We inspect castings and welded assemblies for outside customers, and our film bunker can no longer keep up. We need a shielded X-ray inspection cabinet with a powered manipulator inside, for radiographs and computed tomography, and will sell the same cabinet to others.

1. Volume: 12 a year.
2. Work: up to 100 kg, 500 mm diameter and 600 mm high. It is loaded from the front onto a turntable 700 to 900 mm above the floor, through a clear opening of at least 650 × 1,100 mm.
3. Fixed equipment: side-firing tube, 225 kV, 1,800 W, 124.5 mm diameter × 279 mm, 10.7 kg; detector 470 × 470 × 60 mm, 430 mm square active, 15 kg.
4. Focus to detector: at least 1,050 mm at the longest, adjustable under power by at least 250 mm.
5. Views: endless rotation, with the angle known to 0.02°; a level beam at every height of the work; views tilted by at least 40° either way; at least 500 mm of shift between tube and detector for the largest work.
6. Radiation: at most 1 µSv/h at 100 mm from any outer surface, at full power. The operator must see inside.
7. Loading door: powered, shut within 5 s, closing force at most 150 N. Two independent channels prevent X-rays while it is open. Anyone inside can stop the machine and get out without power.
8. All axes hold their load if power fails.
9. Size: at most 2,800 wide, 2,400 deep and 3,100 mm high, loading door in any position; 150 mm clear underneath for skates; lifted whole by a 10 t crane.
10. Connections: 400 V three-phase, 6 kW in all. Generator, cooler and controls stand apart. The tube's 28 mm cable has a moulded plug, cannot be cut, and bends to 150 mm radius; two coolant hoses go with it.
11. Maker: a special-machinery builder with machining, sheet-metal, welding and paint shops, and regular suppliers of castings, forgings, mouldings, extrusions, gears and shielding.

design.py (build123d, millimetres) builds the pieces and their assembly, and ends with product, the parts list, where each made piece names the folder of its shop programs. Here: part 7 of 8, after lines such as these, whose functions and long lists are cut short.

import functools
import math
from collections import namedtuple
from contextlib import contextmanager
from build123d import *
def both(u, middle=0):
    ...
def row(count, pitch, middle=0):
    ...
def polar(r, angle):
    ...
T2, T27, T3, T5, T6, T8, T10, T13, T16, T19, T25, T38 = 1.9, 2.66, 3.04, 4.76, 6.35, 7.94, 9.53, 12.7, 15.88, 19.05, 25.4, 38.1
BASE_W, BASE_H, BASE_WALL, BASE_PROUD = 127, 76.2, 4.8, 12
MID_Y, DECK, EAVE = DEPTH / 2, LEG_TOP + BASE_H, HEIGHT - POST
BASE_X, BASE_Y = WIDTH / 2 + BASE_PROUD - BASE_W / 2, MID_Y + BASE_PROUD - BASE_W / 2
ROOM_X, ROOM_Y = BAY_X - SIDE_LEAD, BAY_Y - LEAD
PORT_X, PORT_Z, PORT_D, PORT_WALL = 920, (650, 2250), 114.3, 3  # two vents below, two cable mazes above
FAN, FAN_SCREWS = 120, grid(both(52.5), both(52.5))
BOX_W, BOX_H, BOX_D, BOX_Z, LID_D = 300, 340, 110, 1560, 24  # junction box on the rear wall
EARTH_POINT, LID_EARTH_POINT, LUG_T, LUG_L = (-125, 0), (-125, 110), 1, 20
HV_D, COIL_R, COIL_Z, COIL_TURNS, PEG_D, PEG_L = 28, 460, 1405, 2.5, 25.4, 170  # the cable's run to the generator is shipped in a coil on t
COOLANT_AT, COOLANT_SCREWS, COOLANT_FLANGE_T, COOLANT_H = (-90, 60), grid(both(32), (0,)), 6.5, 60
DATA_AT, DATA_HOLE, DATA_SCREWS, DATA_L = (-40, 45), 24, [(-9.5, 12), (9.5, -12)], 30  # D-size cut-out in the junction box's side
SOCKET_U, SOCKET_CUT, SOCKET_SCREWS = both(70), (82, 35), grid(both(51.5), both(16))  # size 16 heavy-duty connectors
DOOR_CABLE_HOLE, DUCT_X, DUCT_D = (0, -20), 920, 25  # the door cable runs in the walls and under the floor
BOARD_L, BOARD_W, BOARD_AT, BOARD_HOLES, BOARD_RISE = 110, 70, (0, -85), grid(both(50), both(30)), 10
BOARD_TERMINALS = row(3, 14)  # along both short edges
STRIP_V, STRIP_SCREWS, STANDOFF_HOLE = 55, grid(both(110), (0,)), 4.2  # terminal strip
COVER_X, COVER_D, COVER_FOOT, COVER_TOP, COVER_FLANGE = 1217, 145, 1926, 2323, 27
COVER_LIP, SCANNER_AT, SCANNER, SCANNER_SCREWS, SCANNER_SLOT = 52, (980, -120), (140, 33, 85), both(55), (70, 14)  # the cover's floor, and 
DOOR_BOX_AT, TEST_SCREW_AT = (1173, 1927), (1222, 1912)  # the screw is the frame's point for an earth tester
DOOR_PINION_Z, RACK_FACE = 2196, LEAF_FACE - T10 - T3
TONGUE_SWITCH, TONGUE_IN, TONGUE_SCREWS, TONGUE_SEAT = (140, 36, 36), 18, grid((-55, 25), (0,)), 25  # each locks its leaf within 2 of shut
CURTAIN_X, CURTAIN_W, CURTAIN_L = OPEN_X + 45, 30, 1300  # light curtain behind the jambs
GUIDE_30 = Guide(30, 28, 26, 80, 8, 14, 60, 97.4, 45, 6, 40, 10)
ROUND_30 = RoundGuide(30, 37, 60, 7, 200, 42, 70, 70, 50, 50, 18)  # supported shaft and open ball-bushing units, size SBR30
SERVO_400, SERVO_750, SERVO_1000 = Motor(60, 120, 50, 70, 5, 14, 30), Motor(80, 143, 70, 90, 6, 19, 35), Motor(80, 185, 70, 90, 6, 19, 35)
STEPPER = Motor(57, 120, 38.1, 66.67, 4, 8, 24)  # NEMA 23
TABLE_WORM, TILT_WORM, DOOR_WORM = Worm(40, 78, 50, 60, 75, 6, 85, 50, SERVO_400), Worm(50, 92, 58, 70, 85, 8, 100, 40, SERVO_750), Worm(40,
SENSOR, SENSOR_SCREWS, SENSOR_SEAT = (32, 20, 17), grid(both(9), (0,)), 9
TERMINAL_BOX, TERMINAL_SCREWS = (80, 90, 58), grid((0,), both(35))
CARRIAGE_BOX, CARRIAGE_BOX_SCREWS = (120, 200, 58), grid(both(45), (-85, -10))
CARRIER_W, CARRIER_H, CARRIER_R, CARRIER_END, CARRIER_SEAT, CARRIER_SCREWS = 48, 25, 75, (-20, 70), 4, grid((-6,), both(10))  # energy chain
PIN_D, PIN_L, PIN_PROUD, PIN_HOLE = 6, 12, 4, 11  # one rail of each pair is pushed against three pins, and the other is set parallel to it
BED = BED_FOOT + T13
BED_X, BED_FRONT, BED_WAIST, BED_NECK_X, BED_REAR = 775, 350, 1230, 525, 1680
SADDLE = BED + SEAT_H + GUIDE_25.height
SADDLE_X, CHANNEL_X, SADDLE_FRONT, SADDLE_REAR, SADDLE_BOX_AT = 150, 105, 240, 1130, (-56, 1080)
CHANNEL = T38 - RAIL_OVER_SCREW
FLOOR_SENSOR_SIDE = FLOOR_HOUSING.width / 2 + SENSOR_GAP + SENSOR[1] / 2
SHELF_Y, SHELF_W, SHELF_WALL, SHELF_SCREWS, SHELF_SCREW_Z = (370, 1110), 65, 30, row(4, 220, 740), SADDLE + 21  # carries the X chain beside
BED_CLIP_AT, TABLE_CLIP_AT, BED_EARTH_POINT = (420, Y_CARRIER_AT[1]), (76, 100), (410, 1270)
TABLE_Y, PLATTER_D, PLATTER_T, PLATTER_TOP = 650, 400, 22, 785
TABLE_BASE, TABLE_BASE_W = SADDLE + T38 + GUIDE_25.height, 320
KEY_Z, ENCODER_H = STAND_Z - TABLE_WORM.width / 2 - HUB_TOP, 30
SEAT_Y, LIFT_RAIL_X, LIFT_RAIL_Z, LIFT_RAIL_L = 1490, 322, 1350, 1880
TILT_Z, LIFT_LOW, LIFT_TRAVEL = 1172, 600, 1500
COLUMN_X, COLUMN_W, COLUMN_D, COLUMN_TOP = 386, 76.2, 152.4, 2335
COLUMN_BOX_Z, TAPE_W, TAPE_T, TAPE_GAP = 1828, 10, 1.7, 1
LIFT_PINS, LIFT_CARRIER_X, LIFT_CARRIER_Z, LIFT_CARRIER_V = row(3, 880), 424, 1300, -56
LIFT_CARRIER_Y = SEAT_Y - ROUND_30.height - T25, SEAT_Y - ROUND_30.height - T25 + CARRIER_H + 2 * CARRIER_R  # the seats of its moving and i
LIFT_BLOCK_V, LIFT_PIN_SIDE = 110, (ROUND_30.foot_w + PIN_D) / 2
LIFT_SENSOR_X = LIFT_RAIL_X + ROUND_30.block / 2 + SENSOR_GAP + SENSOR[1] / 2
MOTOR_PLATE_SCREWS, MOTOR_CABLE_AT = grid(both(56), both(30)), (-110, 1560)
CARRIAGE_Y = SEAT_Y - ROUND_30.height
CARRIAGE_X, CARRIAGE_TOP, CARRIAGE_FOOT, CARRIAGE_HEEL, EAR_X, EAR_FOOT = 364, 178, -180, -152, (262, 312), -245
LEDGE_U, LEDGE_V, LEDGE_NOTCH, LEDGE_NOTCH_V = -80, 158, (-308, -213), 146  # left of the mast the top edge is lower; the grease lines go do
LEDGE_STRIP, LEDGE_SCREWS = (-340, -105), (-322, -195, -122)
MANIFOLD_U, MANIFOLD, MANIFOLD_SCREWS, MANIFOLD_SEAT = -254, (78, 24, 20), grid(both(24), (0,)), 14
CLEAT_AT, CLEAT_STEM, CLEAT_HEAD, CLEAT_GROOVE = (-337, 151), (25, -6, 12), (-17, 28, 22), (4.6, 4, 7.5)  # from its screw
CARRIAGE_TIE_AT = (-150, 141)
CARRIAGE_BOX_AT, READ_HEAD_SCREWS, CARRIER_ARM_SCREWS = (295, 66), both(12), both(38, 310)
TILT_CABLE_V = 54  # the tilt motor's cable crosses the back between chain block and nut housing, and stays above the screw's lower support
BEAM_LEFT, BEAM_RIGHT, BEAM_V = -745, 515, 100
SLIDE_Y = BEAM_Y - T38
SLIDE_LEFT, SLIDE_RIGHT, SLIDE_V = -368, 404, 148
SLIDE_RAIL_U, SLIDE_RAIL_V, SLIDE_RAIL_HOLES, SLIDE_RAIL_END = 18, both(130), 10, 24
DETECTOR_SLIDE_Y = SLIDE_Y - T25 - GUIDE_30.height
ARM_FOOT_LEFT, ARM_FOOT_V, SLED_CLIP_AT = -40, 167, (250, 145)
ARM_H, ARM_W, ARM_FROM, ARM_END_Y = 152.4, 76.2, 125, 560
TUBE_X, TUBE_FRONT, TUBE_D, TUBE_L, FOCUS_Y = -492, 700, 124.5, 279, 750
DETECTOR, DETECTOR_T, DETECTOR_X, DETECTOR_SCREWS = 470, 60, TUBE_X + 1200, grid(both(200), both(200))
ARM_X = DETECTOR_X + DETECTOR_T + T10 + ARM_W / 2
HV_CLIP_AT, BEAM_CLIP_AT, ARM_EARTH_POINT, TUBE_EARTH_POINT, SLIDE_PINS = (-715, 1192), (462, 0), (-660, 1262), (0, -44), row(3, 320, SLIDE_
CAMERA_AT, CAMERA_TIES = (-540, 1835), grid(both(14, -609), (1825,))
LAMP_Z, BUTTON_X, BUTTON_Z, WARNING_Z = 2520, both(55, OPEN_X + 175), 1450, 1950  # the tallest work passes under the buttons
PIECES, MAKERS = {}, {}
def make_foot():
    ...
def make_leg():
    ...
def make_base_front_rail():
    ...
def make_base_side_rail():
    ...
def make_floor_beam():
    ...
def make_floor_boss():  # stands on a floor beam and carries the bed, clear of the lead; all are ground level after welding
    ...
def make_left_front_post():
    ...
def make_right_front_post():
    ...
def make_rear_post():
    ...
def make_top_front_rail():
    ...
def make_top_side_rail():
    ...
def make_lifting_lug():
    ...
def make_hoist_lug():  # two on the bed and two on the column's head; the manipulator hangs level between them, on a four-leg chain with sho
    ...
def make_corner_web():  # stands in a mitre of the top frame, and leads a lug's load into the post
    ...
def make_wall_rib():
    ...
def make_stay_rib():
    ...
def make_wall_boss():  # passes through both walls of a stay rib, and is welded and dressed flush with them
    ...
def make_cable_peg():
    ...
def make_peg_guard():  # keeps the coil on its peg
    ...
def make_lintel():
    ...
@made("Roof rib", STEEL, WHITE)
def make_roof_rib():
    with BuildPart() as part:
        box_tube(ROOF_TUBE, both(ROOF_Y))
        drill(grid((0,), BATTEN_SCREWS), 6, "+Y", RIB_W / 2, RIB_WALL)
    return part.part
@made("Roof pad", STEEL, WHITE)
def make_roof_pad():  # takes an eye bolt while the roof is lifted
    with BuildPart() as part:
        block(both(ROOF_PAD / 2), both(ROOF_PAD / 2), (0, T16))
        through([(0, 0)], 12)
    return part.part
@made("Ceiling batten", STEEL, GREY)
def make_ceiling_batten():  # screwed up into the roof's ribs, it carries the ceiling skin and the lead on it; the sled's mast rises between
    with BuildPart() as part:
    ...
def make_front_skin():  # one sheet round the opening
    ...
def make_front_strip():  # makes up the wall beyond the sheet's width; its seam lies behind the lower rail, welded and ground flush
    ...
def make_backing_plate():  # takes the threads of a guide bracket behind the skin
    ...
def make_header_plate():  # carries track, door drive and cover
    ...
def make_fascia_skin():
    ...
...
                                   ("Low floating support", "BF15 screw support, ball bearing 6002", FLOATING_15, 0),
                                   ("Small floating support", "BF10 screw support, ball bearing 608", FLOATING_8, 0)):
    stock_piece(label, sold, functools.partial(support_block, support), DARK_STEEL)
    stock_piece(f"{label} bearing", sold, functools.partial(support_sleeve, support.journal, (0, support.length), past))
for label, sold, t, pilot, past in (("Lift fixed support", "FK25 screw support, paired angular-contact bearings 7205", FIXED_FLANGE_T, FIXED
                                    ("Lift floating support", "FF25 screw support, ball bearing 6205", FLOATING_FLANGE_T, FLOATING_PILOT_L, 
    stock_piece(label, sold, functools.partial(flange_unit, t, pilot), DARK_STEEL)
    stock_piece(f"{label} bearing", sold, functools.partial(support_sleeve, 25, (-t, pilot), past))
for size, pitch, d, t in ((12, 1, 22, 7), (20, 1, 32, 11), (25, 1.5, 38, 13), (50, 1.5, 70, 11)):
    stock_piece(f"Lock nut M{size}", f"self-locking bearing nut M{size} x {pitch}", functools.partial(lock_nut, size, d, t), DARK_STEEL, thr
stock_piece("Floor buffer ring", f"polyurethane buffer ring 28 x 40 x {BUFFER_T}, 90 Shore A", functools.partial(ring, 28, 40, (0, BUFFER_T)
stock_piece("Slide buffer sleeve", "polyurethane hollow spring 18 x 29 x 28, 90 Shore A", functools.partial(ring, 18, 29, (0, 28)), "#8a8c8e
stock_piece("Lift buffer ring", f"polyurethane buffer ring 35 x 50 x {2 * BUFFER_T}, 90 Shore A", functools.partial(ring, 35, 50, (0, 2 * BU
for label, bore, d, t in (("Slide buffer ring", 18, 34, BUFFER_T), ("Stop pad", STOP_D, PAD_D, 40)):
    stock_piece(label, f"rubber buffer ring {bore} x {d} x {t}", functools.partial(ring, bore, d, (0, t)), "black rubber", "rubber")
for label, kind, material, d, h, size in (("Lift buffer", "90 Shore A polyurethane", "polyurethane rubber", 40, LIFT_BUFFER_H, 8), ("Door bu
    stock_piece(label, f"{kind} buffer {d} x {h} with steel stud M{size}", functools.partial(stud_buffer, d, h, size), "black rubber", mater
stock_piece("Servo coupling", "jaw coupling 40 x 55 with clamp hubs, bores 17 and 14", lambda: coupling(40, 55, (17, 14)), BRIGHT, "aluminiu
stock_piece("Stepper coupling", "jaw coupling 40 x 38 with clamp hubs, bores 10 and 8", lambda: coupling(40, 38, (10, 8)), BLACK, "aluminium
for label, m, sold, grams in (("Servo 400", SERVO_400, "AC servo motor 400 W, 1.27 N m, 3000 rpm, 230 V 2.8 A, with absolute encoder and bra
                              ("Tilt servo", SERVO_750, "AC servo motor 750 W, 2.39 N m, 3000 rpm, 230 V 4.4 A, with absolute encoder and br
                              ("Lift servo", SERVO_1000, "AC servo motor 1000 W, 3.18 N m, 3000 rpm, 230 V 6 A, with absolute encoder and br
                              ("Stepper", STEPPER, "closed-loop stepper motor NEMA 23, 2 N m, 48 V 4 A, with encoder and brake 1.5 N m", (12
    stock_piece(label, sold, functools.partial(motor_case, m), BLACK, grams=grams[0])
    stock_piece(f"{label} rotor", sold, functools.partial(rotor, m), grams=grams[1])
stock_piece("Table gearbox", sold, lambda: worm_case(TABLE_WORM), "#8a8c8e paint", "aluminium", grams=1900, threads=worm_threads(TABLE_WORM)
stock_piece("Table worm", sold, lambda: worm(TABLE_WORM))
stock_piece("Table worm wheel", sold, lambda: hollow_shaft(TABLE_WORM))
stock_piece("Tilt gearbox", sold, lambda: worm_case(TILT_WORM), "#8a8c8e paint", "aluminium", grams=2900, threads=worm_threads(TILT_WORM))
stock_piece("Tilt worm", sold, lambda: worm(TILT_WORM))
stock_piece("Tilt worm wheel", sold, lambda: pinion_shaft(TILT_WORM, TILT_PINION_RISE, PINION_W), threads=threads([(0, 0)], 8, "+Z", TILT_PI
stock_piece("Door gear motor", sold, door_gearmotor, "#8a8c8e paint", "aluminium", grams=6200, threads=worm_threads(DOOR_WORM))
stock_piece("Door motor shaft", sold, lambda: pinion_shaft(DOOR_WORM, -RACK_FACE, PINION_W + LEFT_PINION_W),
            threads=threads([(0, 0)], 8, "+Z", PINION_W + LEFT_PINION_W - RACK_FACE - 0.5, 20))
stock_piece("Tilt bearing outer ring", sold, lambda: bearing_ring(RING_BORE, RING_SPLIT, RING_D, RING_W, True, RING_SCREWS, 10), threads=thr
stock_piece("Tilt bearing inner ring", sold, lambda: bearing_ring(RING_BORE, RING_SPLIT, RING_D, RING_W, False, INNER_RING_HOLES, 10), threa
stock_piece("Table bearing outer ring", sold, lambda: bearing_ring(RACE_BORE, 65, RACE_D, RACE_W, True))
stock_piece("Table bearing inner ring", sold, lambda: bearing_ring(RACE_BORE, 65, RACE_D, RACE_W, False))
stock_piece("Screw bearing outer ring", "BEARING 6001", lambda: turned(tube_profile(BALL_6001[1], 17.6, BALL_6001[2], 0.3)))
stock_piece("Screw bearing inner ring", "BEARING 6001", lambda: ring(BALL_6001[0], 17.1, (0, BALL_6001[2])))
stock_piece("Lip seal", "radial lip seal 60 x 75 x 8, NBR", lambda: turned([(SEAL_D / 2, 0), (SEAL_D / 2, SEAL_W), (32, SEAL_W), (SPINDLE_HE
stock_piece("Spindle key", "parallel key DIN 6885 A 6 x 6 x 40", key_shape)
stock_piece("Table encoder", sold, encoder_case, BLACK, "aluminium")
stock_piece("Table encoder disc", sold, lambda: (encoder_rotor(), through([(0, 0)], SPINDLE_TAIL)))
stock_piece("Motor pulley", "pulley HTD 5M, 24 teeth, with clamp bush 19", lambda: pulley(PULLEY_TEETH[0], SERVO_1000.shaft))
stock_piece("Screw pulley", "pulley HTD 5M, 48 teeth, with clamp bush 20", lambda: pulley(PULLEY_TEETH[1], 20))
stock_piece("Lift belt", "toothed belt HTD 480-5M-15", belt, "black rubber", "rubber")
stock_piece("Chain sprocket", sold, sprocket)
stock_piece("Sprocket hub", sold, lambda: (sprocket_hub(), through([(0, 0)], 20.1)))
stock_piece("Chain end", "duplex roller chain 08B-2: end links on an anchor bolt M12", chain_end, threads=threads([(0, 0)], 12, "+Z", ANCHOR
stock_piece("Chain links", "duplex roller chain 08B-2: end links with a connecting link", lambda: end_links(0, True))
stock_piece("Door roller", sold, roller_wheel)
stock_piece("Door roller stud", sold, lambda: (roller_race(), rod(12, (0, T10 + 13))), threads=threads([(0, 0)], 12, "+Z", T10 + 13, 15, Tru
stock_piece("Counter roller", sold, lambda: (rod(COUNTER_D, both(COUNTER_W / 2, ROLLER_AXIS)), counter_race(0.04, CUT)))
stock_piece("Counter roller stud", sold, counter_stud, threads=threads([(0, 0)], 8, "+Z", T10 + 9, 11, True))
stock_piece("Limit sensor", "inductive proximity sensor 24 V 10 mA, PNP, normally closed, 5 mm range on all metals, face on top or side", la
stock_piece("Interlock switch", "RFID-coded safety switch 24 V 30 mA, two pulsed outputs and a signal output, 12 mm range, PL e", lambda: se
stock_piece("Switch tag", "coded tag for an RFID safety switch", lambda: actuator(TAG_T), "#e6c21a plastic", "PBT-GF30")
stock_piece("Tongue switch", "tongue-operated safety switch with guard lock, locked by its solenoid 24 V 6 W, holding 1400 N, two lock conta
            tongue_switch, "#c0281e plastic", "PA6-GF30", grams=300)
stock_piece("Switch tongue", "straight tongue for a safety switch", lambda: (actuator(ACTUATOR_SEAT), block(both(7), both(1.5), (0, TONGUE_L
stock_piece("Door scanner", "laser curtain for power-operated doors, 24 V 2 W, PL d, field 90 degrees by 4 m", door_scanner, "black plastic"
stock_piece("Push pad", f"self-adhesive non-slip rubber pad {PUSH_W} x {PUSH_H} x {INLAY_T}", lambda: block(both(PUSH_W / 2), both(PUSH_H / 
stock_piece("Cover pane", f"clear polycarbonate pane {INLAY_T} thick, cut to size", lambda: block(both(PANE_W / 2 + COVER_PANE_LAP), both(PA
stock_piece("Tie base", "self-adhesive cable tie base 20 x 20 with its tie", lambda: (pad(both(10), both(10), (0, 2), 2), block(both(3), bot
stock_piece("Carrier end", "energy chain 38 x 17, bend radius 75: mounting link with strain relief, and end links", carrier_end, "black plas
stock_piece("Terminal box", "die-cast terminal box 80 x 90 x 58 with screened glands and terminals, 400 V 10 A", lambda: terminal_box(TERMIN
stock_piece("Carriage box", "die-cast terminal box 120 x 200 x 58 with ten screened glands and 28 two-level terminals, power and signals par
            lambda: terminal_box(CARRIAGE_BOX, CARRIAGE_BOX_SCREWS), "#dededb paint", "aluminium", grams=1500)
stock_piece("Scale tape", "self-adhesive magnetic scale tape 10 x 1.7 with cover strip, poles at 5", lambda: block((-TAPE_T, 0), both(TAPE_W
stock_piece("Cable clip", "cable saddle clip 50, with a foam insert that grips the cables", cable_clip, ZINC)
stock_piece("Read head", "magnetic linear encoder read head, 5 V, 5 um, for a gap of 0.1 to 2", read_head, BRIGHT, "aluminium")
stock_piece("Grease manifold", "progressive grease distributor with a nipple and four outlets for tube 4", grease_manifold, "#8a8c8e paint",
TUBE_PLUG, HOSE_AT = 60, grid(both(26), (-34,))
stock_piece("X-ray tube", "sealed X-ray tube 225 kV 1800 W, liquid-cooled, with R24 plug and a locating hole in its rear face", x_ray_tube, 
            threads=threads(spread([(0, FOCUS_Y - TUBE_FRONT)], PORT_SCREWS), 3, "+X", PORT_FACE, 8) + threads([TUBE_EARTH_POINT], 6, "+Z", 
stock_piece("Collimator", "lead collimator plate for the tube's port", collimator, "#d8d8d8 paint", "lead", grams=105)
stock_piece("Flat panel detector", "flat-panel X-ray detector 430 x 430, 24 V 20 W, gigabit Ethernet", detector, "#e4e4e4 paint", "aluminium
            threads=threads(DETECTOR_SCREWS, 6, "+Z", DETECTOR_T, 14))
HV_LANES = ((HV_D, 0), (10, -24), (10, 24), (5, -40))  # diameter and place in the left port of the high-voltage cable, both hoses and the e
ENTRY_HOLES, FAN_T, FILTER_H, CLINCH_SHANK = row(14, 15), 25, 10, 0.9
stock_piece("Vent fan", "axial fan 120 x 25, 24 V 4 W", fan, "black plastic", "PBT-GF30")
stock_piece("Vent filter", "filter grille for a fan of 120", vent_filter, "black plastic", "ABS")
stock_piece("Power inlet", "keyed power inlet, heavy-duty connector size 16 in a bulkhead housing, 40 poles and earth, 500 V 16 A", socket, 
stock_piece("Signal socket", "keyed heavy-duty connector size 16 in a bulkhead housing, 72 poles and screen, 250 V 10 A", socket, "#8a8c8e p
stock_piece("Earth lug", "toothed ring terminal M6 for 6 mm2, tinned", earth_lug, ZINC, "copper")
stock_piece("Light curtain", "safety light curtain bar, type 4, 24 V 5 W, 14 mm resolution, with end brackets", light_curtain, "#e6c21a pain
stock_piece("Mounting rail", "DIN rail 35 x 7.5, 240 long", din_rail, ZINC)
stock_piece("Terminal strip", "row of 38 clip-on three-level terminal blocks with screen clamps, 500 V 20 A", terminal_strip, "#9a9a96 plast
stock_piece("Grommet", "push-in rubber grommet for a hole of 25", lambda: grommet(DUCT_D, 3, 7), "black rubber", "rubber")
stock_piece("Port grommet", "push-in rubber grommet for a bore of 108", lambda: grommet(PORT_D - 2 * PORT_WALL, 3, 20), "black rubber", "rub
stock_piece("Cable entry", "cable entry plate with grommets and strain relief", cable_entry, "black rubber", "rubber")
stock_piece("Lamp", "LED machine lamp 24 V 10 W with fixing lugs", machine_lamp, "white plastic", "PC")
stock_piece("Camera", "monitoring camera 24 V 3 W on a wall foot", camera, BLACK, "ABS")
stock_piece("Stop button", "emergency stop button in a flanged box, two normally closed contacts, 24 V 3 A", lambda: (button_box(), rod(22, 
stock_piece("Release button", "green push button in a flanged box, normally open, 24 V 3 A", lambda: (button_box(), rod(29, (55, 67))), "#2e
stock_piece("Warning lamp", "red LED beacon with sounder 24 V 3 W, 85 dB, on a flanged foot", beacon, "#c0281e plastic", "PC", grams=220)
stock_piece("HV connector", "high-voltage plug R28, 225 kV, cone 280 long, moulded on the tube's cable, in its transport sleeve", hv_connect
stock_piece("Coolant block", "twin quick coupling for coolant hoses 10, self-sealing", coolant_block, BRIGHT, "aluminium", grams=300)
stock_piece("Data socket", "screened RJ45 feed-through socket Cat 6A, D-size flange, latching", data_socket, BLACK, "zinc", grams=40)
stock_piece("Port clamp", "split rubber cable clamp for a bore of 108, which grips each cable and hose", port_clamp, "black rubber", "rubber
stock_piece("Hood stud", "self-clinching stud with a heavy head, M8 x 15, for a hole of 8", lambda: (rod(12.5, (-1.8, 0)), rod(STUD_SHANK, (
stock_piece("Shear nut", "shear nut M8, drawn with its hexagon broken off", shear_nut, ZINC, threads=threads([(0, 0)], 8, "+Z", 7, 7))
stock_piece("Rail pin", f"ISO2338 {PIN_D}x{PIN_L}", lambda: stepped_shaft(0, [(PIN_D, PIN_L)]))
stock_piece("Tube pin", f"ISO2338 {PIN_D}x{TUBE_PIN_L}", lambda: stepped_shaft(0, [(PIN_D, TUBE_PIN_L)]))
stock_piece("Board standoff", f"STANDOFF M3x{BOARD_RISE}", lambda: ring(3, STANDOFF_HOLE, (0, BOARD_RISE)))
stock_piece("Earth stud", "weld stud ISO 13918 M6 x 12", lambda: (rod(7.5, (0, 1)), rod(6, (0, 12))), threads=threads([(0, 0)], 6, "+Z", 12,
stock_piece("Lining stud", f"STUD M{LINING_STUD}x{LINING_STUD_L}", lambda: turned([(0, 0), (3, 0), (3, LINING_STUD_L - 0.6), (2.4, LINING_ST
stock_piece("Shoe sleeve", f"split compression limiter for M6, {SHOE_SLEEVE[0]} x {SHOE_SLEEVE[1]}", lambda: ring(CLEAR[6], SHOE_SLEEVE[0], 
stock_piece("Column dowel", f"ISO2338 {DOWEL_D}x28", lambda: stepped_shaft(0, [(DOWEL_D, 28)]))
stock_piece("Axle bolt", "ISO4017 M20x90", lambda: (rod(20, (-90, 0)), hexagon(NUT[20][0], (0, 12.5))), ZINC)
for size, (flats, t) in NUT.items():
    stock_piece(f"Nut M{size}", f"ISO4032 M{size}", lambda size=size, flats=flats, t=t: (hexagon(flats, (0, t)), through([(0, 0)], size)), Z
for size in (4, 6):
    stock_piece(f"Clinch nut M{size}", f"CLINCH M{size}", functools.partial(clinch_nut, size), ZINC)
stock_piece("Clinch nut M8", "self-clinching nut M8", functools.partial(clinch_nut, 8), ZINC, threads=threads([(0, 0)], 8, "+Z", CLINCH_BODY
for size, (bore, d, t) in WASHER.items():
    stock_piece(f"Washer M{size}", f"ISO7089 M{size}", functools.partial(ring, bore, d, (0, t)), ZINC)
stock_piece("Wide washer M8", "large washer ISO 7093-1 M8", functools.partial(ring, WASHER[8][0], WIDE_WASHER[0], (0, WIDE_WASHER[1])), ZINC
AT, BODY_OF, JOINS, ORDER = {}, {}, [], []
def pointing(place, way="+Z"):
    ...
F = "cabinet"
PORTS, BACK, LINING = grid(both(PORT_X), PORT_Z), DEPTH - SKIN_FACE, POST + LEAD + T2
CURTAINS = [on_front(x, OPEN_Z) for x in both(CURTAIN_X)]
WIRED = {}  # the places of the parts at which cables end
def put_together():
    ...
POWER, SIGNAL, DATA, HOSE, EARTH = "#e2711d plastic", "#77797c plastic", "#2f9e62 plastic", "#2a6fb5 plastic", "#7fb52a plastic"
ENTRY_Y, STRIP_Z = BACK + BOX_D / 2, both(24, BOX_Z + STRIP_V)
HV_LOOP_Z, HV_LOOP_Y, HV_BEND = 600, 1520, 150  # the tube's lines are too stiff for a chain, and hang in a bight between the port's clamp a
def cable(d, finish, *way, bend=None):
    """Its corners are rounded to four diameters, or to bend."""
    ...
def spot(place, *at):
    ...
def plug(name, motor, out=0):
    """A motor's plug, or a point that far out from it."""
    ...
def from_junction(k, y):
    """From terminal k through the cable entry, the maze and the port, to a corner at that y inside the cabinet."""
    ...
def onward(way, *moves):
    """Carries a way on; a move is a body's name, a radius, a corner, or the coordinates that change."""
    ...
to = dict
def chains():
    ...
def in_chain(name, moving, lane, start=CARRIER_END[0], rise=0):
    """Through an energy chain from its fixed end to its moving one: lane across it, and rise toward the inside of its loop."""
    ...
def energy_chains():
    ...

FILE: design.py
def tube_lines():
    """The high-voltage cable, 13 m long, runs unbroken from the tube to its plug for the generator; both hoses and the earth lead go with it as far as the hood."""
    back, deck = TUBE_FRONT + TUBE_L, TILT_Z - BEAM_V
    (cable_lane, *hose_lanes, earth_lane), lines = HV_LANES, []
    tube_lug, arm_lug, plate_lug = (spot(WIRED[f"{name} earth"], LUG_L, 0, 3) for name in ("tube", "arm", "plate"))

    def to_hood(way, u):
        return onward(way, HV_BEND, to(x=u - PORT_X), F, to(z=HV_LOOP_Z), to(y=HV_LOOP_Y), to(z=PORT_Z[1]), to(y=BACK + HV_BEND))

    def to_clip(start, side, rise):
        return onward(["arm", start], HV_BEND, to(y=HV_CLIP_AT[1] + side), to(x=min(start[0], TUBE_X) - 172, z=deck + rise))

    end = spot(WIRED["HV plug"], 0, 0, 0)
    corners = [polar(COIL_R / math.cos(math.radians(15)), 30 * k - 75) for k in range(round(12 * COIL_TURNS))]
    coil = [(u, BACK + HV_BEND + (end[1] - BACK - HV_BEND) * k / (len(corners) - 1), COIL_Z + v) for k, (u, v) in enumerate(corners)]
    way = to_hood(to_clip((TUBE_X, back + TUBE_PLUG, TILT_Z), 0, 34), cable_lane[1])
    lines.append(cable(cable_lane[0], "black rubber", *onward(way, COIL_R - 20, to(z=COIL_Z - COIL_R), *coil, HV_BEND, to(x=end[0]), end)))
    for (d, lane), (u, v), side in zip(hose_lanes, HOSE_AT, both(1)):
        end = spot(WIRED["coolant"], -12 * side, COOLANT_H / 2, 22)
        lines.append(cable(d, HOSE, *onward(to_hood(to_clip((TUBE_X + u, back + 25, TILT_Z + v), 9 * side, 10), lane), 60, to(z=1900), (*end[:2], 1740), end)))
    way = to_hood(onward(["arm", arm_lug], to(y=HV_CLIP_AT[1] + 19), to(x=HV_CLIP_AT[0] + 20, z=deck + 14)), earth_lane[1])
    lines.append(cable(earth_lane[0], EARTH, *onward(way, 30, to(z=1900), (*plate_lug[:2], 1650), plate_lug)))
    lines.append(cable(earth_lane[0], EARTH, *onward(["arm", tube_lug], to(x=tube_lug[0] - 35), to(x=arm_lug[0], y=arm_lug[1] - 20), to(z=arm_lug[2]), arm_lug), bend=16))
    return lines

def column_lines():
    box_top, box_foot, out = COLUMN_BOX_Z + TERMINAL_BOX[1] / 2, COLUMN_BOX_Z - TERMINAL_BOX[1] / 2, COLUMN_X + TERMINAL_BOX[2] / 2
    left_y, right_y, over = WIRED["left box"].position.Y, WIRED["right box"].position.Y, COLUMN_TOP + 65
    motor = plug("lift motor", SERVO_1000)
    lines = [cable(11, POWER, *onward(from_junction(1, 1625), to(z=over), to(x=-20), (*MOTOR_CABLE_AT, over), to(z=motor[2] - 48), (*motor[:2], motor[2] - 48), motor)),
             cable(9, SIGNAL, *onward(from_junction(3, 1625), to(z=over + 20), to(x=-out), to(z=2200), to(y=left_y + 20, z=2000), to(z=box_top))),
             cable(9, SIGNAL, *onward(from_junction(9, 1640), to(x=out), to(y=right_y, z=2000), to(z=box_top))),
             cable(5, SIGNAL, *onward([F, spot(WIRED["lamp"], -250, 0, 10)], to(x=-out - 40), to(z=2200), (-out, left_y, 1950), to(z=box_top))),
             cable(5, SIGNAL, *onward([F, spot(WIRED["camera"], -25, CAMERA_TIES[0][1] - CAMERA_AT[1], 8.5)], to(x=CAMERA_TIES[0][0] - 32), to(z=1960), (-out - 15, left_y - 20, 1960), to(z=box_top))),
             cable(8, SIGNAL, *onward(from_junction(11, 1650), to(x=ROOM_X - 20), to(y=LINING + 16), to(x=BUTTON_X[0]), to(z=BUTTON_Z + 36))),
             cable(6, SIGNAL, F, (BUTTON_X[0] + 36, LINING + 16, BUTTON_Z), (BUTTON_X[1] - 36, LINING + 16, BUTTON_Z)),
             cable(5, SIGNAL, F, (BUTTON_X[1], LINING + 16, BUTTON_Z + 36), (BUTTON_X[1], LINING + 16, WARNING_Z - 40)),
             cable(5, SIGNAL, *onward(from_junction(10, 1660), to(z=PORT_Z[0] + FAN / 2)))]
    emitter, receiver = (spot(place, 0, CURTAIN_L / 2, CURTAIN_W - 5) for place in CURTAINS)
    lines += [cable(6, SIGNAL, *onward(from_junction(13, 1600), to(x=ROOM_X - 20, z=PORT_Z[1] + 25), to(y=receiver[1]), to(x=receiver[0] + 6), to(z=receiver[2]))),
              cable(5, SIGNAL, *onward([F, emitter], to(z=emitter[2] + 40), to(x=receiver[0] - 6), to(z=receiver[2])))]
    for k, (place, end) in enumerate(zip(WIRED["lift limits"], (box_foot, box_top))):
        start = (LIFT_SENSOR_X + SENSOR[1] / 2, place.position.Y - 6, place.position.Z)
        lines.append(cable(4, SIGNAL, *onward([F, start], to(x=COLUMN_X + 6), to(y=right_y - 25), to(z=end))))
    for k, place in enumerate(WIRED["Y limits"]):
        start = (place.position.X + SENSOR[0] / 2, place.position.Y - 4, BED + 4)
        lines.append(cable(4, SIGNAL, *onward([F, start], to(x=start[0] + 15), to(x=start[0] + 40, y=start[1] - 18 - 8 * k),
                                              to(x=BED_X + 15 + 8 * k), to(y=right_y + 10 + 8 * k), to(x=out + 35), to(z=700), to(x=out, z=900), to(z=box_foot))))
    return lines


def floor_lines():
    def to_bed(k, y, side, z):
        return onward(from_junction(k, y), to(z=1000), to(x=PORT_X + 90 - side + z - BED, z=800), to(z=z), to(y=BED_CLIP_AT[1] + side), to(x=BED_CLIP_AT[0]))

    def to_saddle(k, side, x):
        return onward(to_bed(k, 1635, side, BED + CARRIER_H / 2), *in_chain("Y chain", "saddle", -side), 30, to(x=x))

    def to_table(way, side, y):
        """Down onto the shelf, through the X chain, and through the table's clip."""
        return onward(way, to(y=SHELF_Y[1] - 30, z=X_CARRIER_AT[2] + CARRIER_H / 2), *in_chain("X chain", "table", side), 30, to(y=y), to(x=TABLE_CLIP_AT[0] + 35, z=table_z))

    table_y, table_z = TABLE_Y + TABLE_CLIP_AT[1], TABLE_BASE + T16 + 20
    y_motor, x_motor, table_motor = plug("Y motor", SERVO_400), plug("X motor", SERVO_400), plug("table motor", SERVO_400, 65)
    box, floor = WIRED["saddle box"], SADDLE + CHANNEL
    lines = [cable(10, POWER, *onward(to_bed(2, 1635, 0, BED + 34), to(x=BED_CLIP_AT[0] - 60), to(x=200, y=BED_WAIST - 25, z=BED + 7), to(x=y_motor[0] - 100), to(y=y_motor[1], z=y_motor[2]), y_motor)),
             cable(10, POWER, *onward(to_saddle(4, 0, 115), (CHANNEL_X - 15, 1070, floor + 8), (CHANNEL_X - 12, 980, floor + 8), to(y=SADDLE_FRONT - 15),
                                      (x_motor[0] + 85, x_motor[1] - 50, x_motor[2]), to(x=x_motor[0]), x_motor)),
             cable(9, SIGNAL, *onward(to_saddle(6, -12, 102), to(y=SADDLE_BOX_AT[1] + 5, z=floor + 38), to(x=SADDLE_BOX_AT[0] + TERMINAL_BOX[0] / 2))),
             cable(10, POWER, *onward(to_table(to_saddle(8, 12, X_CARRIER_AT[0] - 8), -8, table_y - 2), to(x=30), to(y=table_motor[1] + table_motor[0] - 30), (*table_motor[:2], table_z),
                                      table_motor, plug("table motor", SERVO_400))),
             cable(6, SIGNAL, *onward(to_table(onward(["saddle", spot(box, 0, TERMINAL_BOX[1] / 2, 18)], to(y=SADDLE_REAR + 22), to(x=X_CARRIER_AT[0] + 8)), 8, table_y + 12),
                                      to(x=0), to(z=WIRED["table encoder"].position.Z - ENCODER_H / 2), to(y=TABLE_Y + 29)))]
    lug = spot(WIRED["bed earth"], LUG_L, 0, 3)
    lines.append(cable(5, EARTH, *onward(from_junction(12, 1610), to(z=1000), to(x=PORT_X + 160, z=800), to(z=lug[2]), to(y=lug[1]), lug)))
    for k, place in enumerate(WIRED["X limits"]):
        start = (FLOOR_SENSOR_SIDE + SENSOR[1] / 2, place.position.Y, floor + 3)
        lines.append(cable(4, SIGNAL, *onward(["saddle", start], to(x=start[0] + 17 + 5 * k), to(y=SADDLE_BOX_AT[1] - 36 + 18 * k), to(x=SADDLE_BOX_AT[0] + TERMINAL_BOX[0] / 2))))
    return lines


def arm_lines():
    C, face = "carriage", CARRIAGE_Y - T25
    u, v = CARRIAGE_BOX_AT
    box_top, box_left, box_right, glands = TILT_Z + v + CARRIAGE_BOX[1] / 2, u - CARRIAGE_BOX[0] / 2, u + CARRIAGE_BOX[0] / 2, row(4, 27, u)
    side_glands = [(box_right, face - 30, z) for z in row(6, 27, TILT_Z + v + 15)]

    def to_carriage(way, side, z):
        """Down into the lift's chain, and out of it to that height."""
        return onward(way, to(z=LIFT_CARRIER_Z + 200 - side), to(x=LIFT_CARRIER_X + side, y=LIFT_CARRIER_Y[1] - CARRIER_H / 2), *in_chain("lift chain", C, side), 36, to(z=z))

    def to_beam(way, lane, depth):
        """Across the tilt joint in a bight, and up through the beam's clip."""
        return onward(way, to(x=660 + lane), to(z=TILT_Z - 260 - lane), "arm", (BEAM_CLIP_AT[0] - lane, SLIDE_Y - 12 - depth, TILT_Z - 260 - lane), to(z=TILT_Z))

    def to_detector(way, side):
        """Over the stand-off in a bight, and along the arm."""
        return onward(way, to(z=TILT_Z + 430), "sled", (SLED_CLIP_AT[0], DETECTOR_SLIDE_Y - T16 - T19 - 20 - side, TILT_Z + 430), to(z=TILT_Z + ARM_H / 2 + 5),
                      to(x=ARM_X - side), to(y=FOCUS_Y + DETECTOR / 2 + 50 + side), to(x=DETECTOR_X + DETECTOR_T / 2 - side), to(y=FOCUS_Y + DETECTOR / 2))

    lines = [cable(d, finish, *onward(to_carriage(from_junction(k, 1590), side, gland[2]), (LIFT_CARRIER_X + side - 40, *gland[1:]), gland))
             for k, d, finish, side, gland in ((5, 12, SIGNAL, 0, side_glands[0]), (7, 11, POWER, 13, side_glands[1]))]
    box, entry = WIRED["junction box"], -ENTRY_HOLES[0]
    data = [F, spot(box, BOX_W / 2 - DATA_L, *DATA_AT), 24, spot(box, entry - 5, *DATA_AT), spot(box, entry, 15, 90), spot(box, entry, 95, 90), *from_junction(0, 1590)[3:]]
    lines.append(cable(8, DATA, *to_detector(to_beam(onward(to_carriage(data, -13, TILT_Z - 8), 26, to(x=LIFT_CARRIER_X + 20, y=face - 50)), -12, 14), 0)))
    lines.append(cable(5, SIGNAL, *to_detector(to_beam([C, side_glands[2]], -6, 26), 10)))
    motor, edge = plug("tilt motor", SERVO_750), TILT_Z + CARRIAGE_TOP
    lines.append(cable(9, POWER, *onward([C, (glands[0], face - 45, box_top)], to(z=edge + 45), to(y=CARRIAGE_Y + 12), to(z=TILT_Z + TILT_CABLE_V), to(x=motor[0] - 45), to(z=TILT_Z - 95),
                                         to(y=motor[1], z=motor[2]), motor)))
    cleat_z, tie_z = TILT_Z + CLEAT_AT[1] + CLEAT_GROOVE[2], TILT_Z + CARRIAGE_TIE_AT[1]
    way = onward([C, spot(WIRED["read head"], -4, -20, 6)], to(z=TILT_Z + 35), to(y=face - 3, z=TILT_Z + 65), (-CARRIAGE_X, face - 2, cleat_z - 40), 10, to(z=cleat_z), to(x=LEDGE_NOTCH[0] - 8),
                 16, to(x=LEDGE_NOTCH[0] + 8, y=face - 8.5, z=tie_z), to(x=LEDGE_STRIP[1]), to(x=LEDGE_U + 15, z=edge + 8), to(x=0, y=face + T25 / 2), to(x=box_left - 40), to(x=glands[1], y=face - 12), to(z=box_top))
    lines.append(cable(4, SIGNAL, *way))
    for k, place in enumerate(WIRED["tilt limits"]):
        way = onward([C, spot(place, SENSOR[0] / 2, 0, 4)], spot(place, 45, 0, 4), to(x=box_left - 6 - 8 * k), to(z=edge + 14 + 5 * k), to(x=glands[2 + k], y=face - 22), to(z=box_top))
        lines.append(cable(4, SIGNAL, *way))
    motor = plug("stepper", STEPPER)
    lines.append(cable(7, SIGNAL, *onward(to_beam([C, side_glands[3]], 0, 0), to(z=TILT_Z + BEAM_V + 8), to(x=SLIDE_RIGHT + 15, y=SLIDE_Y + 18), to(x=SLIDE_LEFT - 20), to(y=SLIDE_Y - 32),
                                          to(x=SLIDE_LEFT - 55, z=TILT_Z + BEAM_V - 14), to(x=motor[0] - 85), to(y=motor[1], z=motor[2]), motor), bend=24))
    for k, place in enumerate(WIRED["stand-off limits"]):
        lane = TILT_Z + SLIDE_RAIL_V[1] - GUIDE_30.rail_w / 2 - PIN_D - 3 - 5 * k
        way = onward(to_beam([C, side_glands[4 + k]], 10 + 6 * k, 0), to(z=lane), to(x=SLIDE_RIGHT + 12, y=SLIDE_Y - T25 - 2.5), to(x=place.position.X), to(z=place.position.Z + SENSOR[1] / 2))
        lines.append(cable(4, SIGNAL, *way))
    return lines


def grease_lines():
    """From the manifold down the carriage's back, to the four bushing units."""
    lines, inner = [], LIFT_RAIL_X - ROUND_30.block / 2
    for u, (side, v) in zip(row(4, 8), ((-1, LIFT_BLOCK_V), (-1, -LIFT_BLOCK_V), (1, -LIFT_BLOCK_V), (1, LIFT_BLOCK_V))):
        way = onward(["carriage", spot(WIRED["manifold"], u, MANIFOLD[1] / 2, MANIFOLD[2] / 2)], to(y=CARRIAGE_Y + 14))
        if side > 0:
            way = onward(way, to(z=TILT_Z + 110), to(y=CARRIAGE_Y + 3, z=TILT_Z + 72 + u), to(x=inner - 18 - u))
        lines.append(cable(4, "black plastic", *onward(way, to(z=TILT_Z + v), to(x=side * inner)), bend=12))
    return lines


def door_lines():
    """From the junction box down the rear wall, under the floor and up the front wall to the header. Each safety channel has an armoured cable of its own."""
    def to_header(side, off, out):
        x, hole = DUCT_X + side, BOX_Z + DOOR_CABLE_HOLE[1]
        return onward([F, (x, BACK + 35 + off, STRIP_Z[0])], to(z=hole - off), to(y=MID_Y + BASE_Y + off), to(z=PORT_Z[0] + 300), to(x=x + 90, z=PORT_Z[0] + 100), to(z=PORT_Z[0] - 100),
                      to(x=x, z=PORT_Z[0] - 300), to(z=DECK - BASE_H / 2 - off), to(y=MID_Y - BASE_Y - off), to(z=DOOR_PINION_Z - off), to(y=-out))

    box_top, box_left, over = DOOR_BOX_AT[1] + TERMINAL_BOX[1] / 2, DOOR_BOX_AT[0] - TERMINAL_BOX[0] / 2, DOOR_PINION_Z + DOOR_WORM.centres + 14
    lines = [cable(8, POWER, *onward(to_header(0, -4.5, 30), to(z=over + 2), to(x=190)), bend=24)]
    lines += [cable(7, "steel", *onward(to_header(side, 3, out), to(z=box_top - 14), to(x=box_left)), bend=24) for side, out in ((-4, 44), (4, 26))]
    lines.append(cable(5, SIGNAL, *onward([F, spot(WIRED["scanner"], SCANNER[0] / 2, 0, 12)], to(x=box_left - 55), to(y=-35), to(x=box_left, z=box_top - 36))))
    starts = [[F, spot(place, -TONGUE_SWITCH[0] / 2, 0, 4), spot(place, -TONGUE_SWITCH[0] / 2 - 16, 0, 4)] for place in WIRED["tongue switches"]]
    starts[1:1] = [[F, spot(place, 0, SENSOR[1] / 2, 4)] for place in WIRED["interlocks"]]
    for k, way in enumerate(sorted(starts, key=lambda way: way[-1][0])):
        lines.append(cable(5, SIGNAL, *onward(way, to(z=COVER_TOP - 7 - 5.5 * k), to(x=DOOR_BOX_AT[0] + 27 - 18 * k), to(y=-12, z=box_top + 60), to(z=box_top)), bend=15.5))
    return lines


def junction_lines():
    box = WIRED["junction box"]
    bundles = [(u, POWER) for u in row(3, 22, SOCKET_U[0])] + [(u, SIGNAL) for u in row(2, 22, SOCKET_U[1] - 14)]
    lines = [cable(14, finish, F, spot(box, u, 24 - BOX_H / 2, BOX_D / 2), spot(box, u, STRIP_V - 24, BOX_D / 2)) for u, finish in bundles]
    for name, v, depth in (("box earth", STRIP_V + 10, 20), ("lid earth", STRIP_V - 10, 55)):
        lug = WIRED[name]
        lines.append(cable(4, EARTH, F, spot(box, -100, v, depth), spot(box, EARTH_POINT[0], v, depth), spot(lug, LUG_L + 14, 0, 3), spot(lug, LUG_L, 0, 3), bend=12))
    for side in both(1):
        for k, v in enumerate(BOARD_TERMINALS):
            start, lane = (side * (BOARD_L / 2 - 3), BOARD_AT[1] + v, BOARD_RISE + 6), side * (BOARD_L / 2 + 24 - 5 * k)
            lines.append(cable(4, SIGNAL, F, spot(box, *start), spot(box, lane, *start[1:]), spot(box, lane, STRIP_V - 24, start[2]), bend=14))
    return lines


def harness():
    return chains() + energy_chains() + tube_lines() + column_lines() + floor_lines() + arm_lines() + grease_lines() + door_lines() + junction_lines()


def joint(name, kind, on, moves, at, axis, span=None):
    return {"name": name, "type": kind, "on": on, "moves": moves, "at": list(at), "axis": list(axis), **({"range": list(span)} if span else {})}


def spinning(body, on, place):
    """A hinge without an end, about the z axis of that place."""
    return joint(body, "hinge", on, body, place.position, pointing(place))


def geared(follows, drive, ratio, between, **more):
    return {"follows": follows, "drive": drive, "ratio": ratio, "between": between, **more}


if __name__ == "__main__":
    put_together()
    assembly = Compound(children=[
        *[place * make_base_front_rail() for place in AT["Base front rail"]],  # Base front rail
        *[place * make_base_side_rail() for place in AT["Base side rail"]],  # Base side rail
        *[place * make_floor_beam() for place in AT["Floor beam"]],  # Floor beam
        *[place * make_floor_boss() for place in AT["Floor boss"]],  # Floor boss
        *[place * make_leg() for place in AT["Leg"]],  # Leg
        *[place * make_foot() for place in AT["Foot"]],  # Foot
        *[place * make_floor_skin() for place in AT["Floor skin"]],  # Floor skin
        *[place * make_left_front_post() for place in AT["Left front post"]],  # Left front post
        *[place * make_right_front_post() for place in AT["Right front post"]],  # Right front post
        *[place * make_rear_post() for place in AT["Rear post"]],  # Rear post
        *[place * make_wall_rib() for place in AT["Wall rib"]],  # Wall rib
        *[place * make_stay_rib() for place in AT["Stay rib"]],  # Stay rib
        *[place * make_wall_boss() for place in AT["Wall boss"]],  # Wall boss
        *[place * make_lintel() for place in AT["Lintel"]],  # Lintel
        *[place * make_top_front_rail() for place in AT["Top front rail"]],  # Top front rail
        *[place * make_corner_web() for place in AT["Corner web"]],  # Corner web
        *[place * make_top_side_rail() for place in AT["Top side rail"]],  # Top side rail
        *[place * make_lifting_lug() for place in AT["Lifting lug"]],  # Lifting lug
        *[place * make_front_strip() for place in AT["Front strip"]],  # Front strip
        *[place * make_front_skin() for place in AT["Front skin"]],  # Front skin
        *[place * make_header_plate() for place in AT["Header plate"]],  # Header plate

        *[place * MAKERS["Clinch nut M8"]() for place in AT["Clinch nut M8"]],  # Clinch nut M8
        *[place * make_fascia_skin() for place in AT["Fascia skin"]],  # Fascia skin
        *[place * make_side_skin() for place in AT["Side skin"]],  # Side skin
        *[place * make_side_strip() for place in AT["Side strip"]],  # Side strip
        *[place * make_rear_skin() for place in AT["Rear skin"]],  # Rear skin
        *[place * MAKERS["Clinch nut M6"]() for place in AT["Clinch nut M6"]],  # Clinch nut M6
        *[place * MAKERS["Hood stud"]() for place in AT["Hood stud"]],  # Hood stud
        *[place * make_backing_plate() for place in AT["Backing plate"]],  # Backing plate
        *[place * make_door_stop() for place in AT["Door stop"]],  # Door stop
        *[place * make_cable_peg() for place in AT["Cable peg"]],  # Cable peg
        *[place * make_peg_guard() for place in AT["Peg guard"]],  # Peg guard
        *[place * MAKERS["Grommet"]() for place in AT["Grommet"]],  # Grommet
        *[place * make_floor_lead() for place in AT["Floor lead"]],  # Floor lead
        *[place * make_boss_lead() for place in AT["Boss lead"]],  # Boss lead
        *[place * make_reveal_lead() for place in AT["Reveal lead"]],  # Reveal lead
        *[place * make_port_lead() for place in AT["Port lead"]],  # Port lead
        *[place * make_front_lead() for place in AT["Front lead"]],  # Front lead
        *[place * make_rear_lead() for place in AT["Rear lead"]],  # Rear lead
        *[place * make_side_lead() for place in AT["Side lead"]],  # Side lead
        *[place * make_floor_plate() for place in AT["Floor plate"]],  # Floor plate
        *[place * make_inner_button_skin() for place in AT["Inner button skin"]],  # Inner button skin
        *[place * MAKERS["Lining stud"]() for place in AT["Lining stud"]],  # Lining stud
        *[place * make_inner_front_skin() for place in AT["Inner front skin"]],  # Inner front skin
        *[place * make_lower_rear_lining() for place in AT["Lower rear lining"]],  # Lower rear lining
        *[place * make_upper_rear_lining() for place in AT["Upper rear lining"]],  # Upper rear lining
        *[place * make_inner_side_skin() for place in AT["Inner side skin"]],  # Inner side skin
        *[place * make_seam_strip() for place in AT["Seam strip"]],  # Seam strip
        *[place * make_left_corner_lead() for place in AT["Left corner lead"]],  # Left corner lead
        *[place * make_right_corner_lead() for place in AT["Right corner lead"]],  # Right corner lead
        *[place * MAKERS["Flange screw M6x30, thread lock"]() for place in AT["Flange screw M6x30, thread lock"]],  # Flange screw M6x30, thread lock
        *[place * make_wall_cap() for place in AT["Wall cap"]],  # Wall cap
        *[place * make_sill_liner() for place in AT["Sill liner"]],  # Sill liner
        *[place * make_jamb_liner() for place in AT["Jamb liner"]],  # Jamb liner
        *[place * make_opening_trim() for place in AT["Opening trim"]],  # Opening trim
        *[place * make_wiper_strip() for place in AT["Wiper strip"]],  # Wiper strip
        *[place * make_bed() for place in AT["Bed"]],  # Bed
        *[place * make_floor_rail_seat() for place in AT["Floor rail seat"]],  # Floor rail seat
        *[place * make_hoist_lug() for place in AT["Hoist lug"]],  # Hoist lug
        *[place * make_screw_seat() for place in AT["Screw seat"]],  # Screw seat
        *[place * MAKERS["Rail pin"]() for place in AT["Rail pin"]],  # Rail pin
        *[place * MAKERS["Y rail"]() for place in AT["Y rail"]],  # Y rail
        *[place * MAKERS["Cap screw M6x25, thread lock"]() for place in AT["Cap screw M6x25, thread lock"]],  # Cap screw M6x25, thread lock
        *[place * MAKERS["Guide block 25"]() for place in AT["Guide block 25"]],  # Guide block 25
        *[place * MAKERS["Y ball screw"]() for place in AT["Y ball screw"]],  # Y ball screw
        *[place * MAKERS["Y ball nut"]() for place in AT["Y ball nut"]],  # Y ball nut
        *[place * make_y_nut_housing() for place in AT["Y nut housing"]],  # Y nut housing
        *[place * make_floor_nut_housing() for place in AT["Floor nut housing"]],  # Floor nut housing
        *[place * MAKERS["Button screw M6x25, thread lock"]() for place in AT["Button screw M6x25, thread lock"]],  # Button screw M6x25, thread lock
        *[place * MAKERS["Floor buffer ring"]() for place in AT["Floor buffer ring"]],  # Floor buffer ring
        *[place * MAKERS["Low floating support"]() for place in AT["Low floating support"]],  # Low floating support
        *[place * MAKERS["Low floating support bearing"]() for place in AT["Low floating support bearing"]],  # Low floating support bearing
        *[place * MAKERS["Floating support"]() for place in AT["Floating support"]],  # Floating support
        *[place * MAKERS["Floating support bearing"]() for place in AT["Floating support bearing"]],  # Floating support bearing
        *[place * MAKERS["Fixed support"]() for place in AT["Fixed support"]],  # Fixed support
        *[place * MAKERS["Fixed support bearing"]() for place in AT["Fixed support bearing"]],  # Fixed support bearing
        *[place * MAKERS["Lock nut M20"]() for place in AT["Lock nut M20"]],  # Lock nut M20
        *[place * MAKERS["Servo coupling"]() for place in AT["Servo coupling"]],  # Servo coupling
        *[place * MAKERS["Cap screw M8x60, thread lock"]() for place in AT["Cap screw M8x60, thread lock"]],  # Cap screw M8x60, thread lock
        *[place * MAKERS["Cap screw M6x55, thread lock"]() for place in AT["Cap screw M6x55, thread lock"]],  # Cap screw M6x55, thread lock
        *[place * make_servo_bracket() for place in AT["Servo bracket"]],  # Servo bracket
        *[place * MAKERS["Cap screw M8x16, thread lock"]() for place in AT["Cap screw M8x16, thread lock"]],  # Cap screw M8x16, thread lock
        *[place * MAKERS["Servo 400"]() for place in AT["Servo 400"]],  # Servo 400
        *[place * MAKERS["Servo 400 rotor"]() for place in AT["Servo 400 rotor"]],  # Servo 400 rotor
        *[place * MAKERS["Cap screw M5x16, thread lock"]() for place in AT["Cap screw M5x16, thread lock"]],  # Cap screw M5x16, thread lock
        *[place * MAKERS["Limit sensor"]() for place in AT["Limit sensor"]],  # Limit sensor
        *[place * MAKERS["Cap screw M3x16, thread lock"]() for place in AT["Cap screw M3x16, thread lock"]],  # Cap screw M3x16, thread lock
        *[place * MAKERS["Cable clip"]() for place in AT["Cable clip"]],  # Cable clip
        *[place * MAKERS["Button screw M6x12, thread lock"]() for place in AT["Button screw M6x12, thread lock"]],  # Button screw M6x12, thread lock
        *[place * MAKERS["Earth lug"]() for place in AT["Earth lug"]],  # Earth lug
        *[place * MAKERS["Button screw M6x12"]() for place in AT["Button screw M6x12"]],  # Button screw M6x12
        *[place * MAKERS["Carrier end"]() for place in AT["Carrier end"]],  # Carrier end
        *[place * MAKERS["Button screw M5x12, thread lock"]() for place in AT["Button screw M5x12, thread lock"]],  # Button screw M5x12, thread lock
        *[place * make_saddle() for place in AT["Saddle"]],  # Saddle
        *[place * MAKERS["Cap screw M6x16, thread lock"]() for place in AT["Cap screw M6x16, thread lock"]],  # Cap screw M6x16, thread lock
        *[place * MAKERS["Cap screw M6x20, thread lock"]() for place in AT["Cap screw M6x20, thread lock"]],  # Cap screw M6x20, thread lock
        *[place * MAKERS["X rail"]() for place in AT["X rail"]],  # X rail
        *[place * MAKERS["X ball screw"]() for place in AT["X ball screw"]],  # X ball screw
        *[place * MAKERS["X ball nut"]() for place in AT["X ball nut"]],  # X ball nut
        *[place * MAKERS["Cap screw M8x65, thread lock"]() for place in AT["Cap screw M8x65, thread lock"]],  # Cap screw M8x65, thread lock
        *[place * MAKERS["Cap screw M8x20, thread lock"]() for place in AT["Cap screw M8x20, thread lock"]],  # Cap screw M8x20, thread lock
        *[place * MAKERS["Terminal box"]() for place in AT["Terminal box"]],  # Terminal box
        *[place * MAKERS["Cap screw M5x12, thread lock"]() for place in AT["Cap screw M5x12, thread lock"]],  # Cap screw M5x12, thread lock
        *[place * make_carrier_bracket() for place in AT["Carrier bracket"]],  # Carrier bracket
        *[place * MAKERS["Button screw M5x8, thread lock"]() for place in AT["Button screw M5x8, thread lock"]],  # Button screw M5x8, thread lock
        *[place * make_table_base() for place in AT["Table base"]],  # Table base
        *[place * make_table_pillar() for place in AT["Table pillar"]],  # Table pillar
        *[place * MAKERS["Countersunk screw M10x35, thread lock"]() for place in AT["Countersunk screw M10x35, thread lock"]],  # Countersunk screw M10x35, thread lock
        *[place * make_stand_plate() for place in AT["Stand plate"]],  # Stand plate
        *[place * MAKERS["Table gearbox"]() for place in AT["Table gearbox"]],  # Table gearbox
        *[place * MAKERS["Table worm"]() for place in AT["Table worm"]],  # Table worm
        *[place * MAKERS["Table worm wheel"]() for place in AT["Table worm wheel"]],  # Table worm wheel
        *[place * MAKERS["Cap screw M5x20, thread lock"]() for place in AT["Cap screw M5x20, thread lock"]],  # Cap screw M5x20, thread lock
        *[place * make_table_hub() for place in AT["Table hub"]],  # Table hub
        *[place * make_table_spindle() for place in AT["Table spindle"]],  # Table spindle
        *[place * MAKERS["Table bearing inner ring"]() for place in AT["Table bearing inner ring"]],  # Table bearing inner ring
        *[place * MAKERS["Table bearing outer ring"]() for place in AT["Table bearing outer ring"]],  # Table bearing outer ring
        *[place * MAKERS["Lock nut M50"]() for place in AT["Lock nut M50"]],  # Lock nut M50
        *[place * MAKERS["Spindle key"]() for place in AT["Spindle key"]],  # Spindle key
        *[place * make_bearing_retainer() for place in AT["Bearing retainer"]],  # Bearing retainer
        *[place * MAKERS["Cap screw M6x90, thread lock"]() for place in AT["Cap screw M6x90, thread lock"]],  # Cap screw M6x90, thread lock
        *[place * MAKERS["Lip seal"]() for place in AT["Lip seal"]],  # Lip seal
        *[place * MAKERS["Table encoder"]() for place in AT["Table encoder"]],  # Table encoder
        *[place * MAKERS["Table encoder disc"]() for place in AT["Table encoder disc"]],  # Table encoder disc
        *[place * make_platter() for place in AT["Platter"]],  # Platter
        *[place * make_column_post() for place in AT["Column post"]],  # Column post
        *[place * make_back_panel() for place in AT["Back panel"]],  # Back panel
        *[place * make_column_tie() for place in AT["Column tie"]],  # Column tie
        *[place * make_column_foot() for place in AT["Column foot"]],  # Column foot
        *[place * make_column_cap() for place in AT["Column cap"]],  # Column cap
        *[place * make_weight_guide() for place in AT["Weight guide"]],  # Weight guide
        *[place * make_left_rail_seat() for place in AT["Left rail seat"]],  # Left rail seat
        *[place * make_right_rail_seat() for place in AT["Right rail seat"]],  # Right rail seat
        *[place * make_screw_shelf() for place in AT["Screw shelf"]],  # Screw shelf
        *[place * make_tie_strip() for place in AT["Tie strip"]],  # Tie strip
        *[place * make_carrier_lug() for place in AT["Carrier lug"]],  # Carrier lug
        *[place * MAKERS["Washer M10"]() for place in AT["Washer M10"]],  # Washer M10
        *[place * MAKERS["Cap screw M10x30, thread lock"]() for place in AT["Cap screw M10x30, thread lock"]],  # Cap screw M10x30, thread lock
        *[place * MAKERS["Column dowel"]() for place in AT["Column dowel"]],  # Column dowel
        *[place * MAKERS["Lift buffer"]() for place in AT["Lift buffer"]],  # Lift buffer
        *[place * MAKERS["Button screw M5x10, thread lock"]() for place in AT["Button screw M5x10, thread lock"]],  # Button screw M5x10, thread lock
        *[place * MAKERS["Lift rail"]() for place in AT["Lift rail"]],  # Lift rail
        *[place * MAKERS["Button screw M6x16, thread lock"]() for place in AT["Button screw M6x16, thread lock"]],  # Button screw M6x16, thread lock
        *[place * MAKERS["Bushing unit"]() for place in AT["Bushing unit"]],  # Bushing unit
        *[place * make_scale_carrier() for place in AT["Scale carrier"]],  # Scale carrier
        *[place * make_scale_clamp() for place in AT["Scale clamp"]],  # Scale clamp
        *[place * MAKERS["Button screw M5x30, thread lock"]() for place in AT["Button screw M5x30, thread lock"]],  # Button screw M5x30, thread lock
        *[place * MAKERS["Scale tape"]() for place in AT["Scale tape"]],  # Scale tape
        *[place * make_sensor_packer() for place in AT["Sensor packer"]],  # Sensor packer
        *[place * MAKERS["Cap screw M3x30, thread lock"]() for place in AT["Cap screw M3x30, thread lock"]],  # Cap screw M3x30, thread lock
        *[place * make_rear_weight() for place in AT["Rear weight"]],  # Rear weight
        *[place * make_core_weight() for place in AT["Core weight"]],  # Core weight
        *[place * make_weight_shoe() for place in AT["Weight shoe"]],  # Weight shoe
        *[place * make_front_weight() for place in AT["Front weight"]],  # Front weight
        *[place * make_upper_tie_plate() for place in AT["Upper tie plate"]],  # Upper tie plate
        *[place * make_lower_tie_plate() for place in AT["Lower tie plate"]],  # Lower tie plate
        *[place * MAKERS["Countersunk screw M10x100, thread lock"]() for place in AT["Countersunk screw M10x100, thread lock"]],  # Countersunk screw M10x100, thread lock
        *[place * make_shoe_cover() for place in AT["Shoe cover"]],  # Shoe cover
        *[place * MAKERS["Hexagon screw M8x100, thread lock"]() for place in AT["Hexagon screw M8x100, thread lock"]],  # Hexagon screw M8x100, thread lock
        *[place * make_lower_shoe_cover() for place in AT["Lower shoe cover"]],  # Lower shoe cover
        *[place * MAKERS["Wide washer M8"]() for place in AT["Wide washer M8"]],  # Wide washer M8
        *[place * make_trim_weight() for place in AT["Trim weight"]],  # Trim weight
        *[place * MAKERS["Cap screw M6x30, thread lock"]() for place in AT["Cap screw M6x30, thread lock"]],  # Cap screw M6x30, thread lock
        *[place * make_anchor_bolt() for place in AT["Anchor bolt"]],  # Anchor bolt
        *[place * make_chain_link_block() for place in AT["Chain link block"]],  # Chain link block
        *[place * MAKERS["Chain links"]() for place in AT["Chain links"]],  # Chain links
        *[place * MAKERS["Lift floating support"]() for place in AT["Lift floating support"]],  # Lift floating support
        *[place * MAKERS["Lift floating support bearing"]() for place in AT["Lift floating support bearing"]],  # Lift floating support bearing
        *[place * MAKERS["Cap screw M8x40, thread lock"]() for place in AT["Cap screw M8x40, thread lock"]],  # Cap screw M8x40, thread lock
        *[place * MAKERS["Washer M8"]() for place in AT["Washer M8"]],  # Washer M8
        *[place * MAKERS["Nut M8"]() for place in AT["Nut M8"]],  # Nut M8
        *[place * MAKERS["Lift ball screw"]() for place in AT["Lift ball screw"]],  # Lift ball screw
        *[place * MAKERS["Lift ball nut"]() for place in AT["Lift ball nut"]],  # Lift ball nut
        *[place * make_lift_nut_housing() for place in AT["Lift nut housing"]],  # Lift nut housing
        *[place * MAKERS["Cap screw M8x30, thread lock"]() for place in AT["Cap screw M8x30, thread lock"]],  # Cap screw M8x30, thread lock
        *[place * make_top_plate() for place in AT["Top plate"]],  # Top plate
        *[place * make_sprocket_cheek() for place in AT["Sprocket cheek"]],  # Sprocket cheek
        *[place * MAKERS["Lift fixed support"]() for place in AT["Lift fixed support"]],  # Lift fixed support
        *[place * MAKERS["Lift fixed support bearing"]() for place in AT["Lift fixed support bearing"]],  # Lift fixed support bearing
        *[place * MAKERS["Lift buffer ring"]() for place in AT["Lift buffer ring"]],  # Lift buffer ring
        *[place * MAKERS["Sprocket hub"]() for place in AT["Sprocket hub"]],  # Sprocket hub
        *[place * MAKERS["Chain sprocket"]() for place in AT["Chain sprocket"]],  # Chain sprocket
        *[place * MAKERS["Axle bolt"]() for place in AT["Axle bolt"]],  # Axle bolt
        *[place * MAKERS["Nut M20"]() for place in AT["Nut M20"]],  # Nut M20
        *[place * MAKERS["Washer M12"]() for place in AT["Washer M12"]],  # Washer M12
        *[place * MAKERS["Cap screw M12x35, thread lock"]() for place in AT["Cap screw M12x35, thread lock"]],  # Cap screw M12x35, thread lock
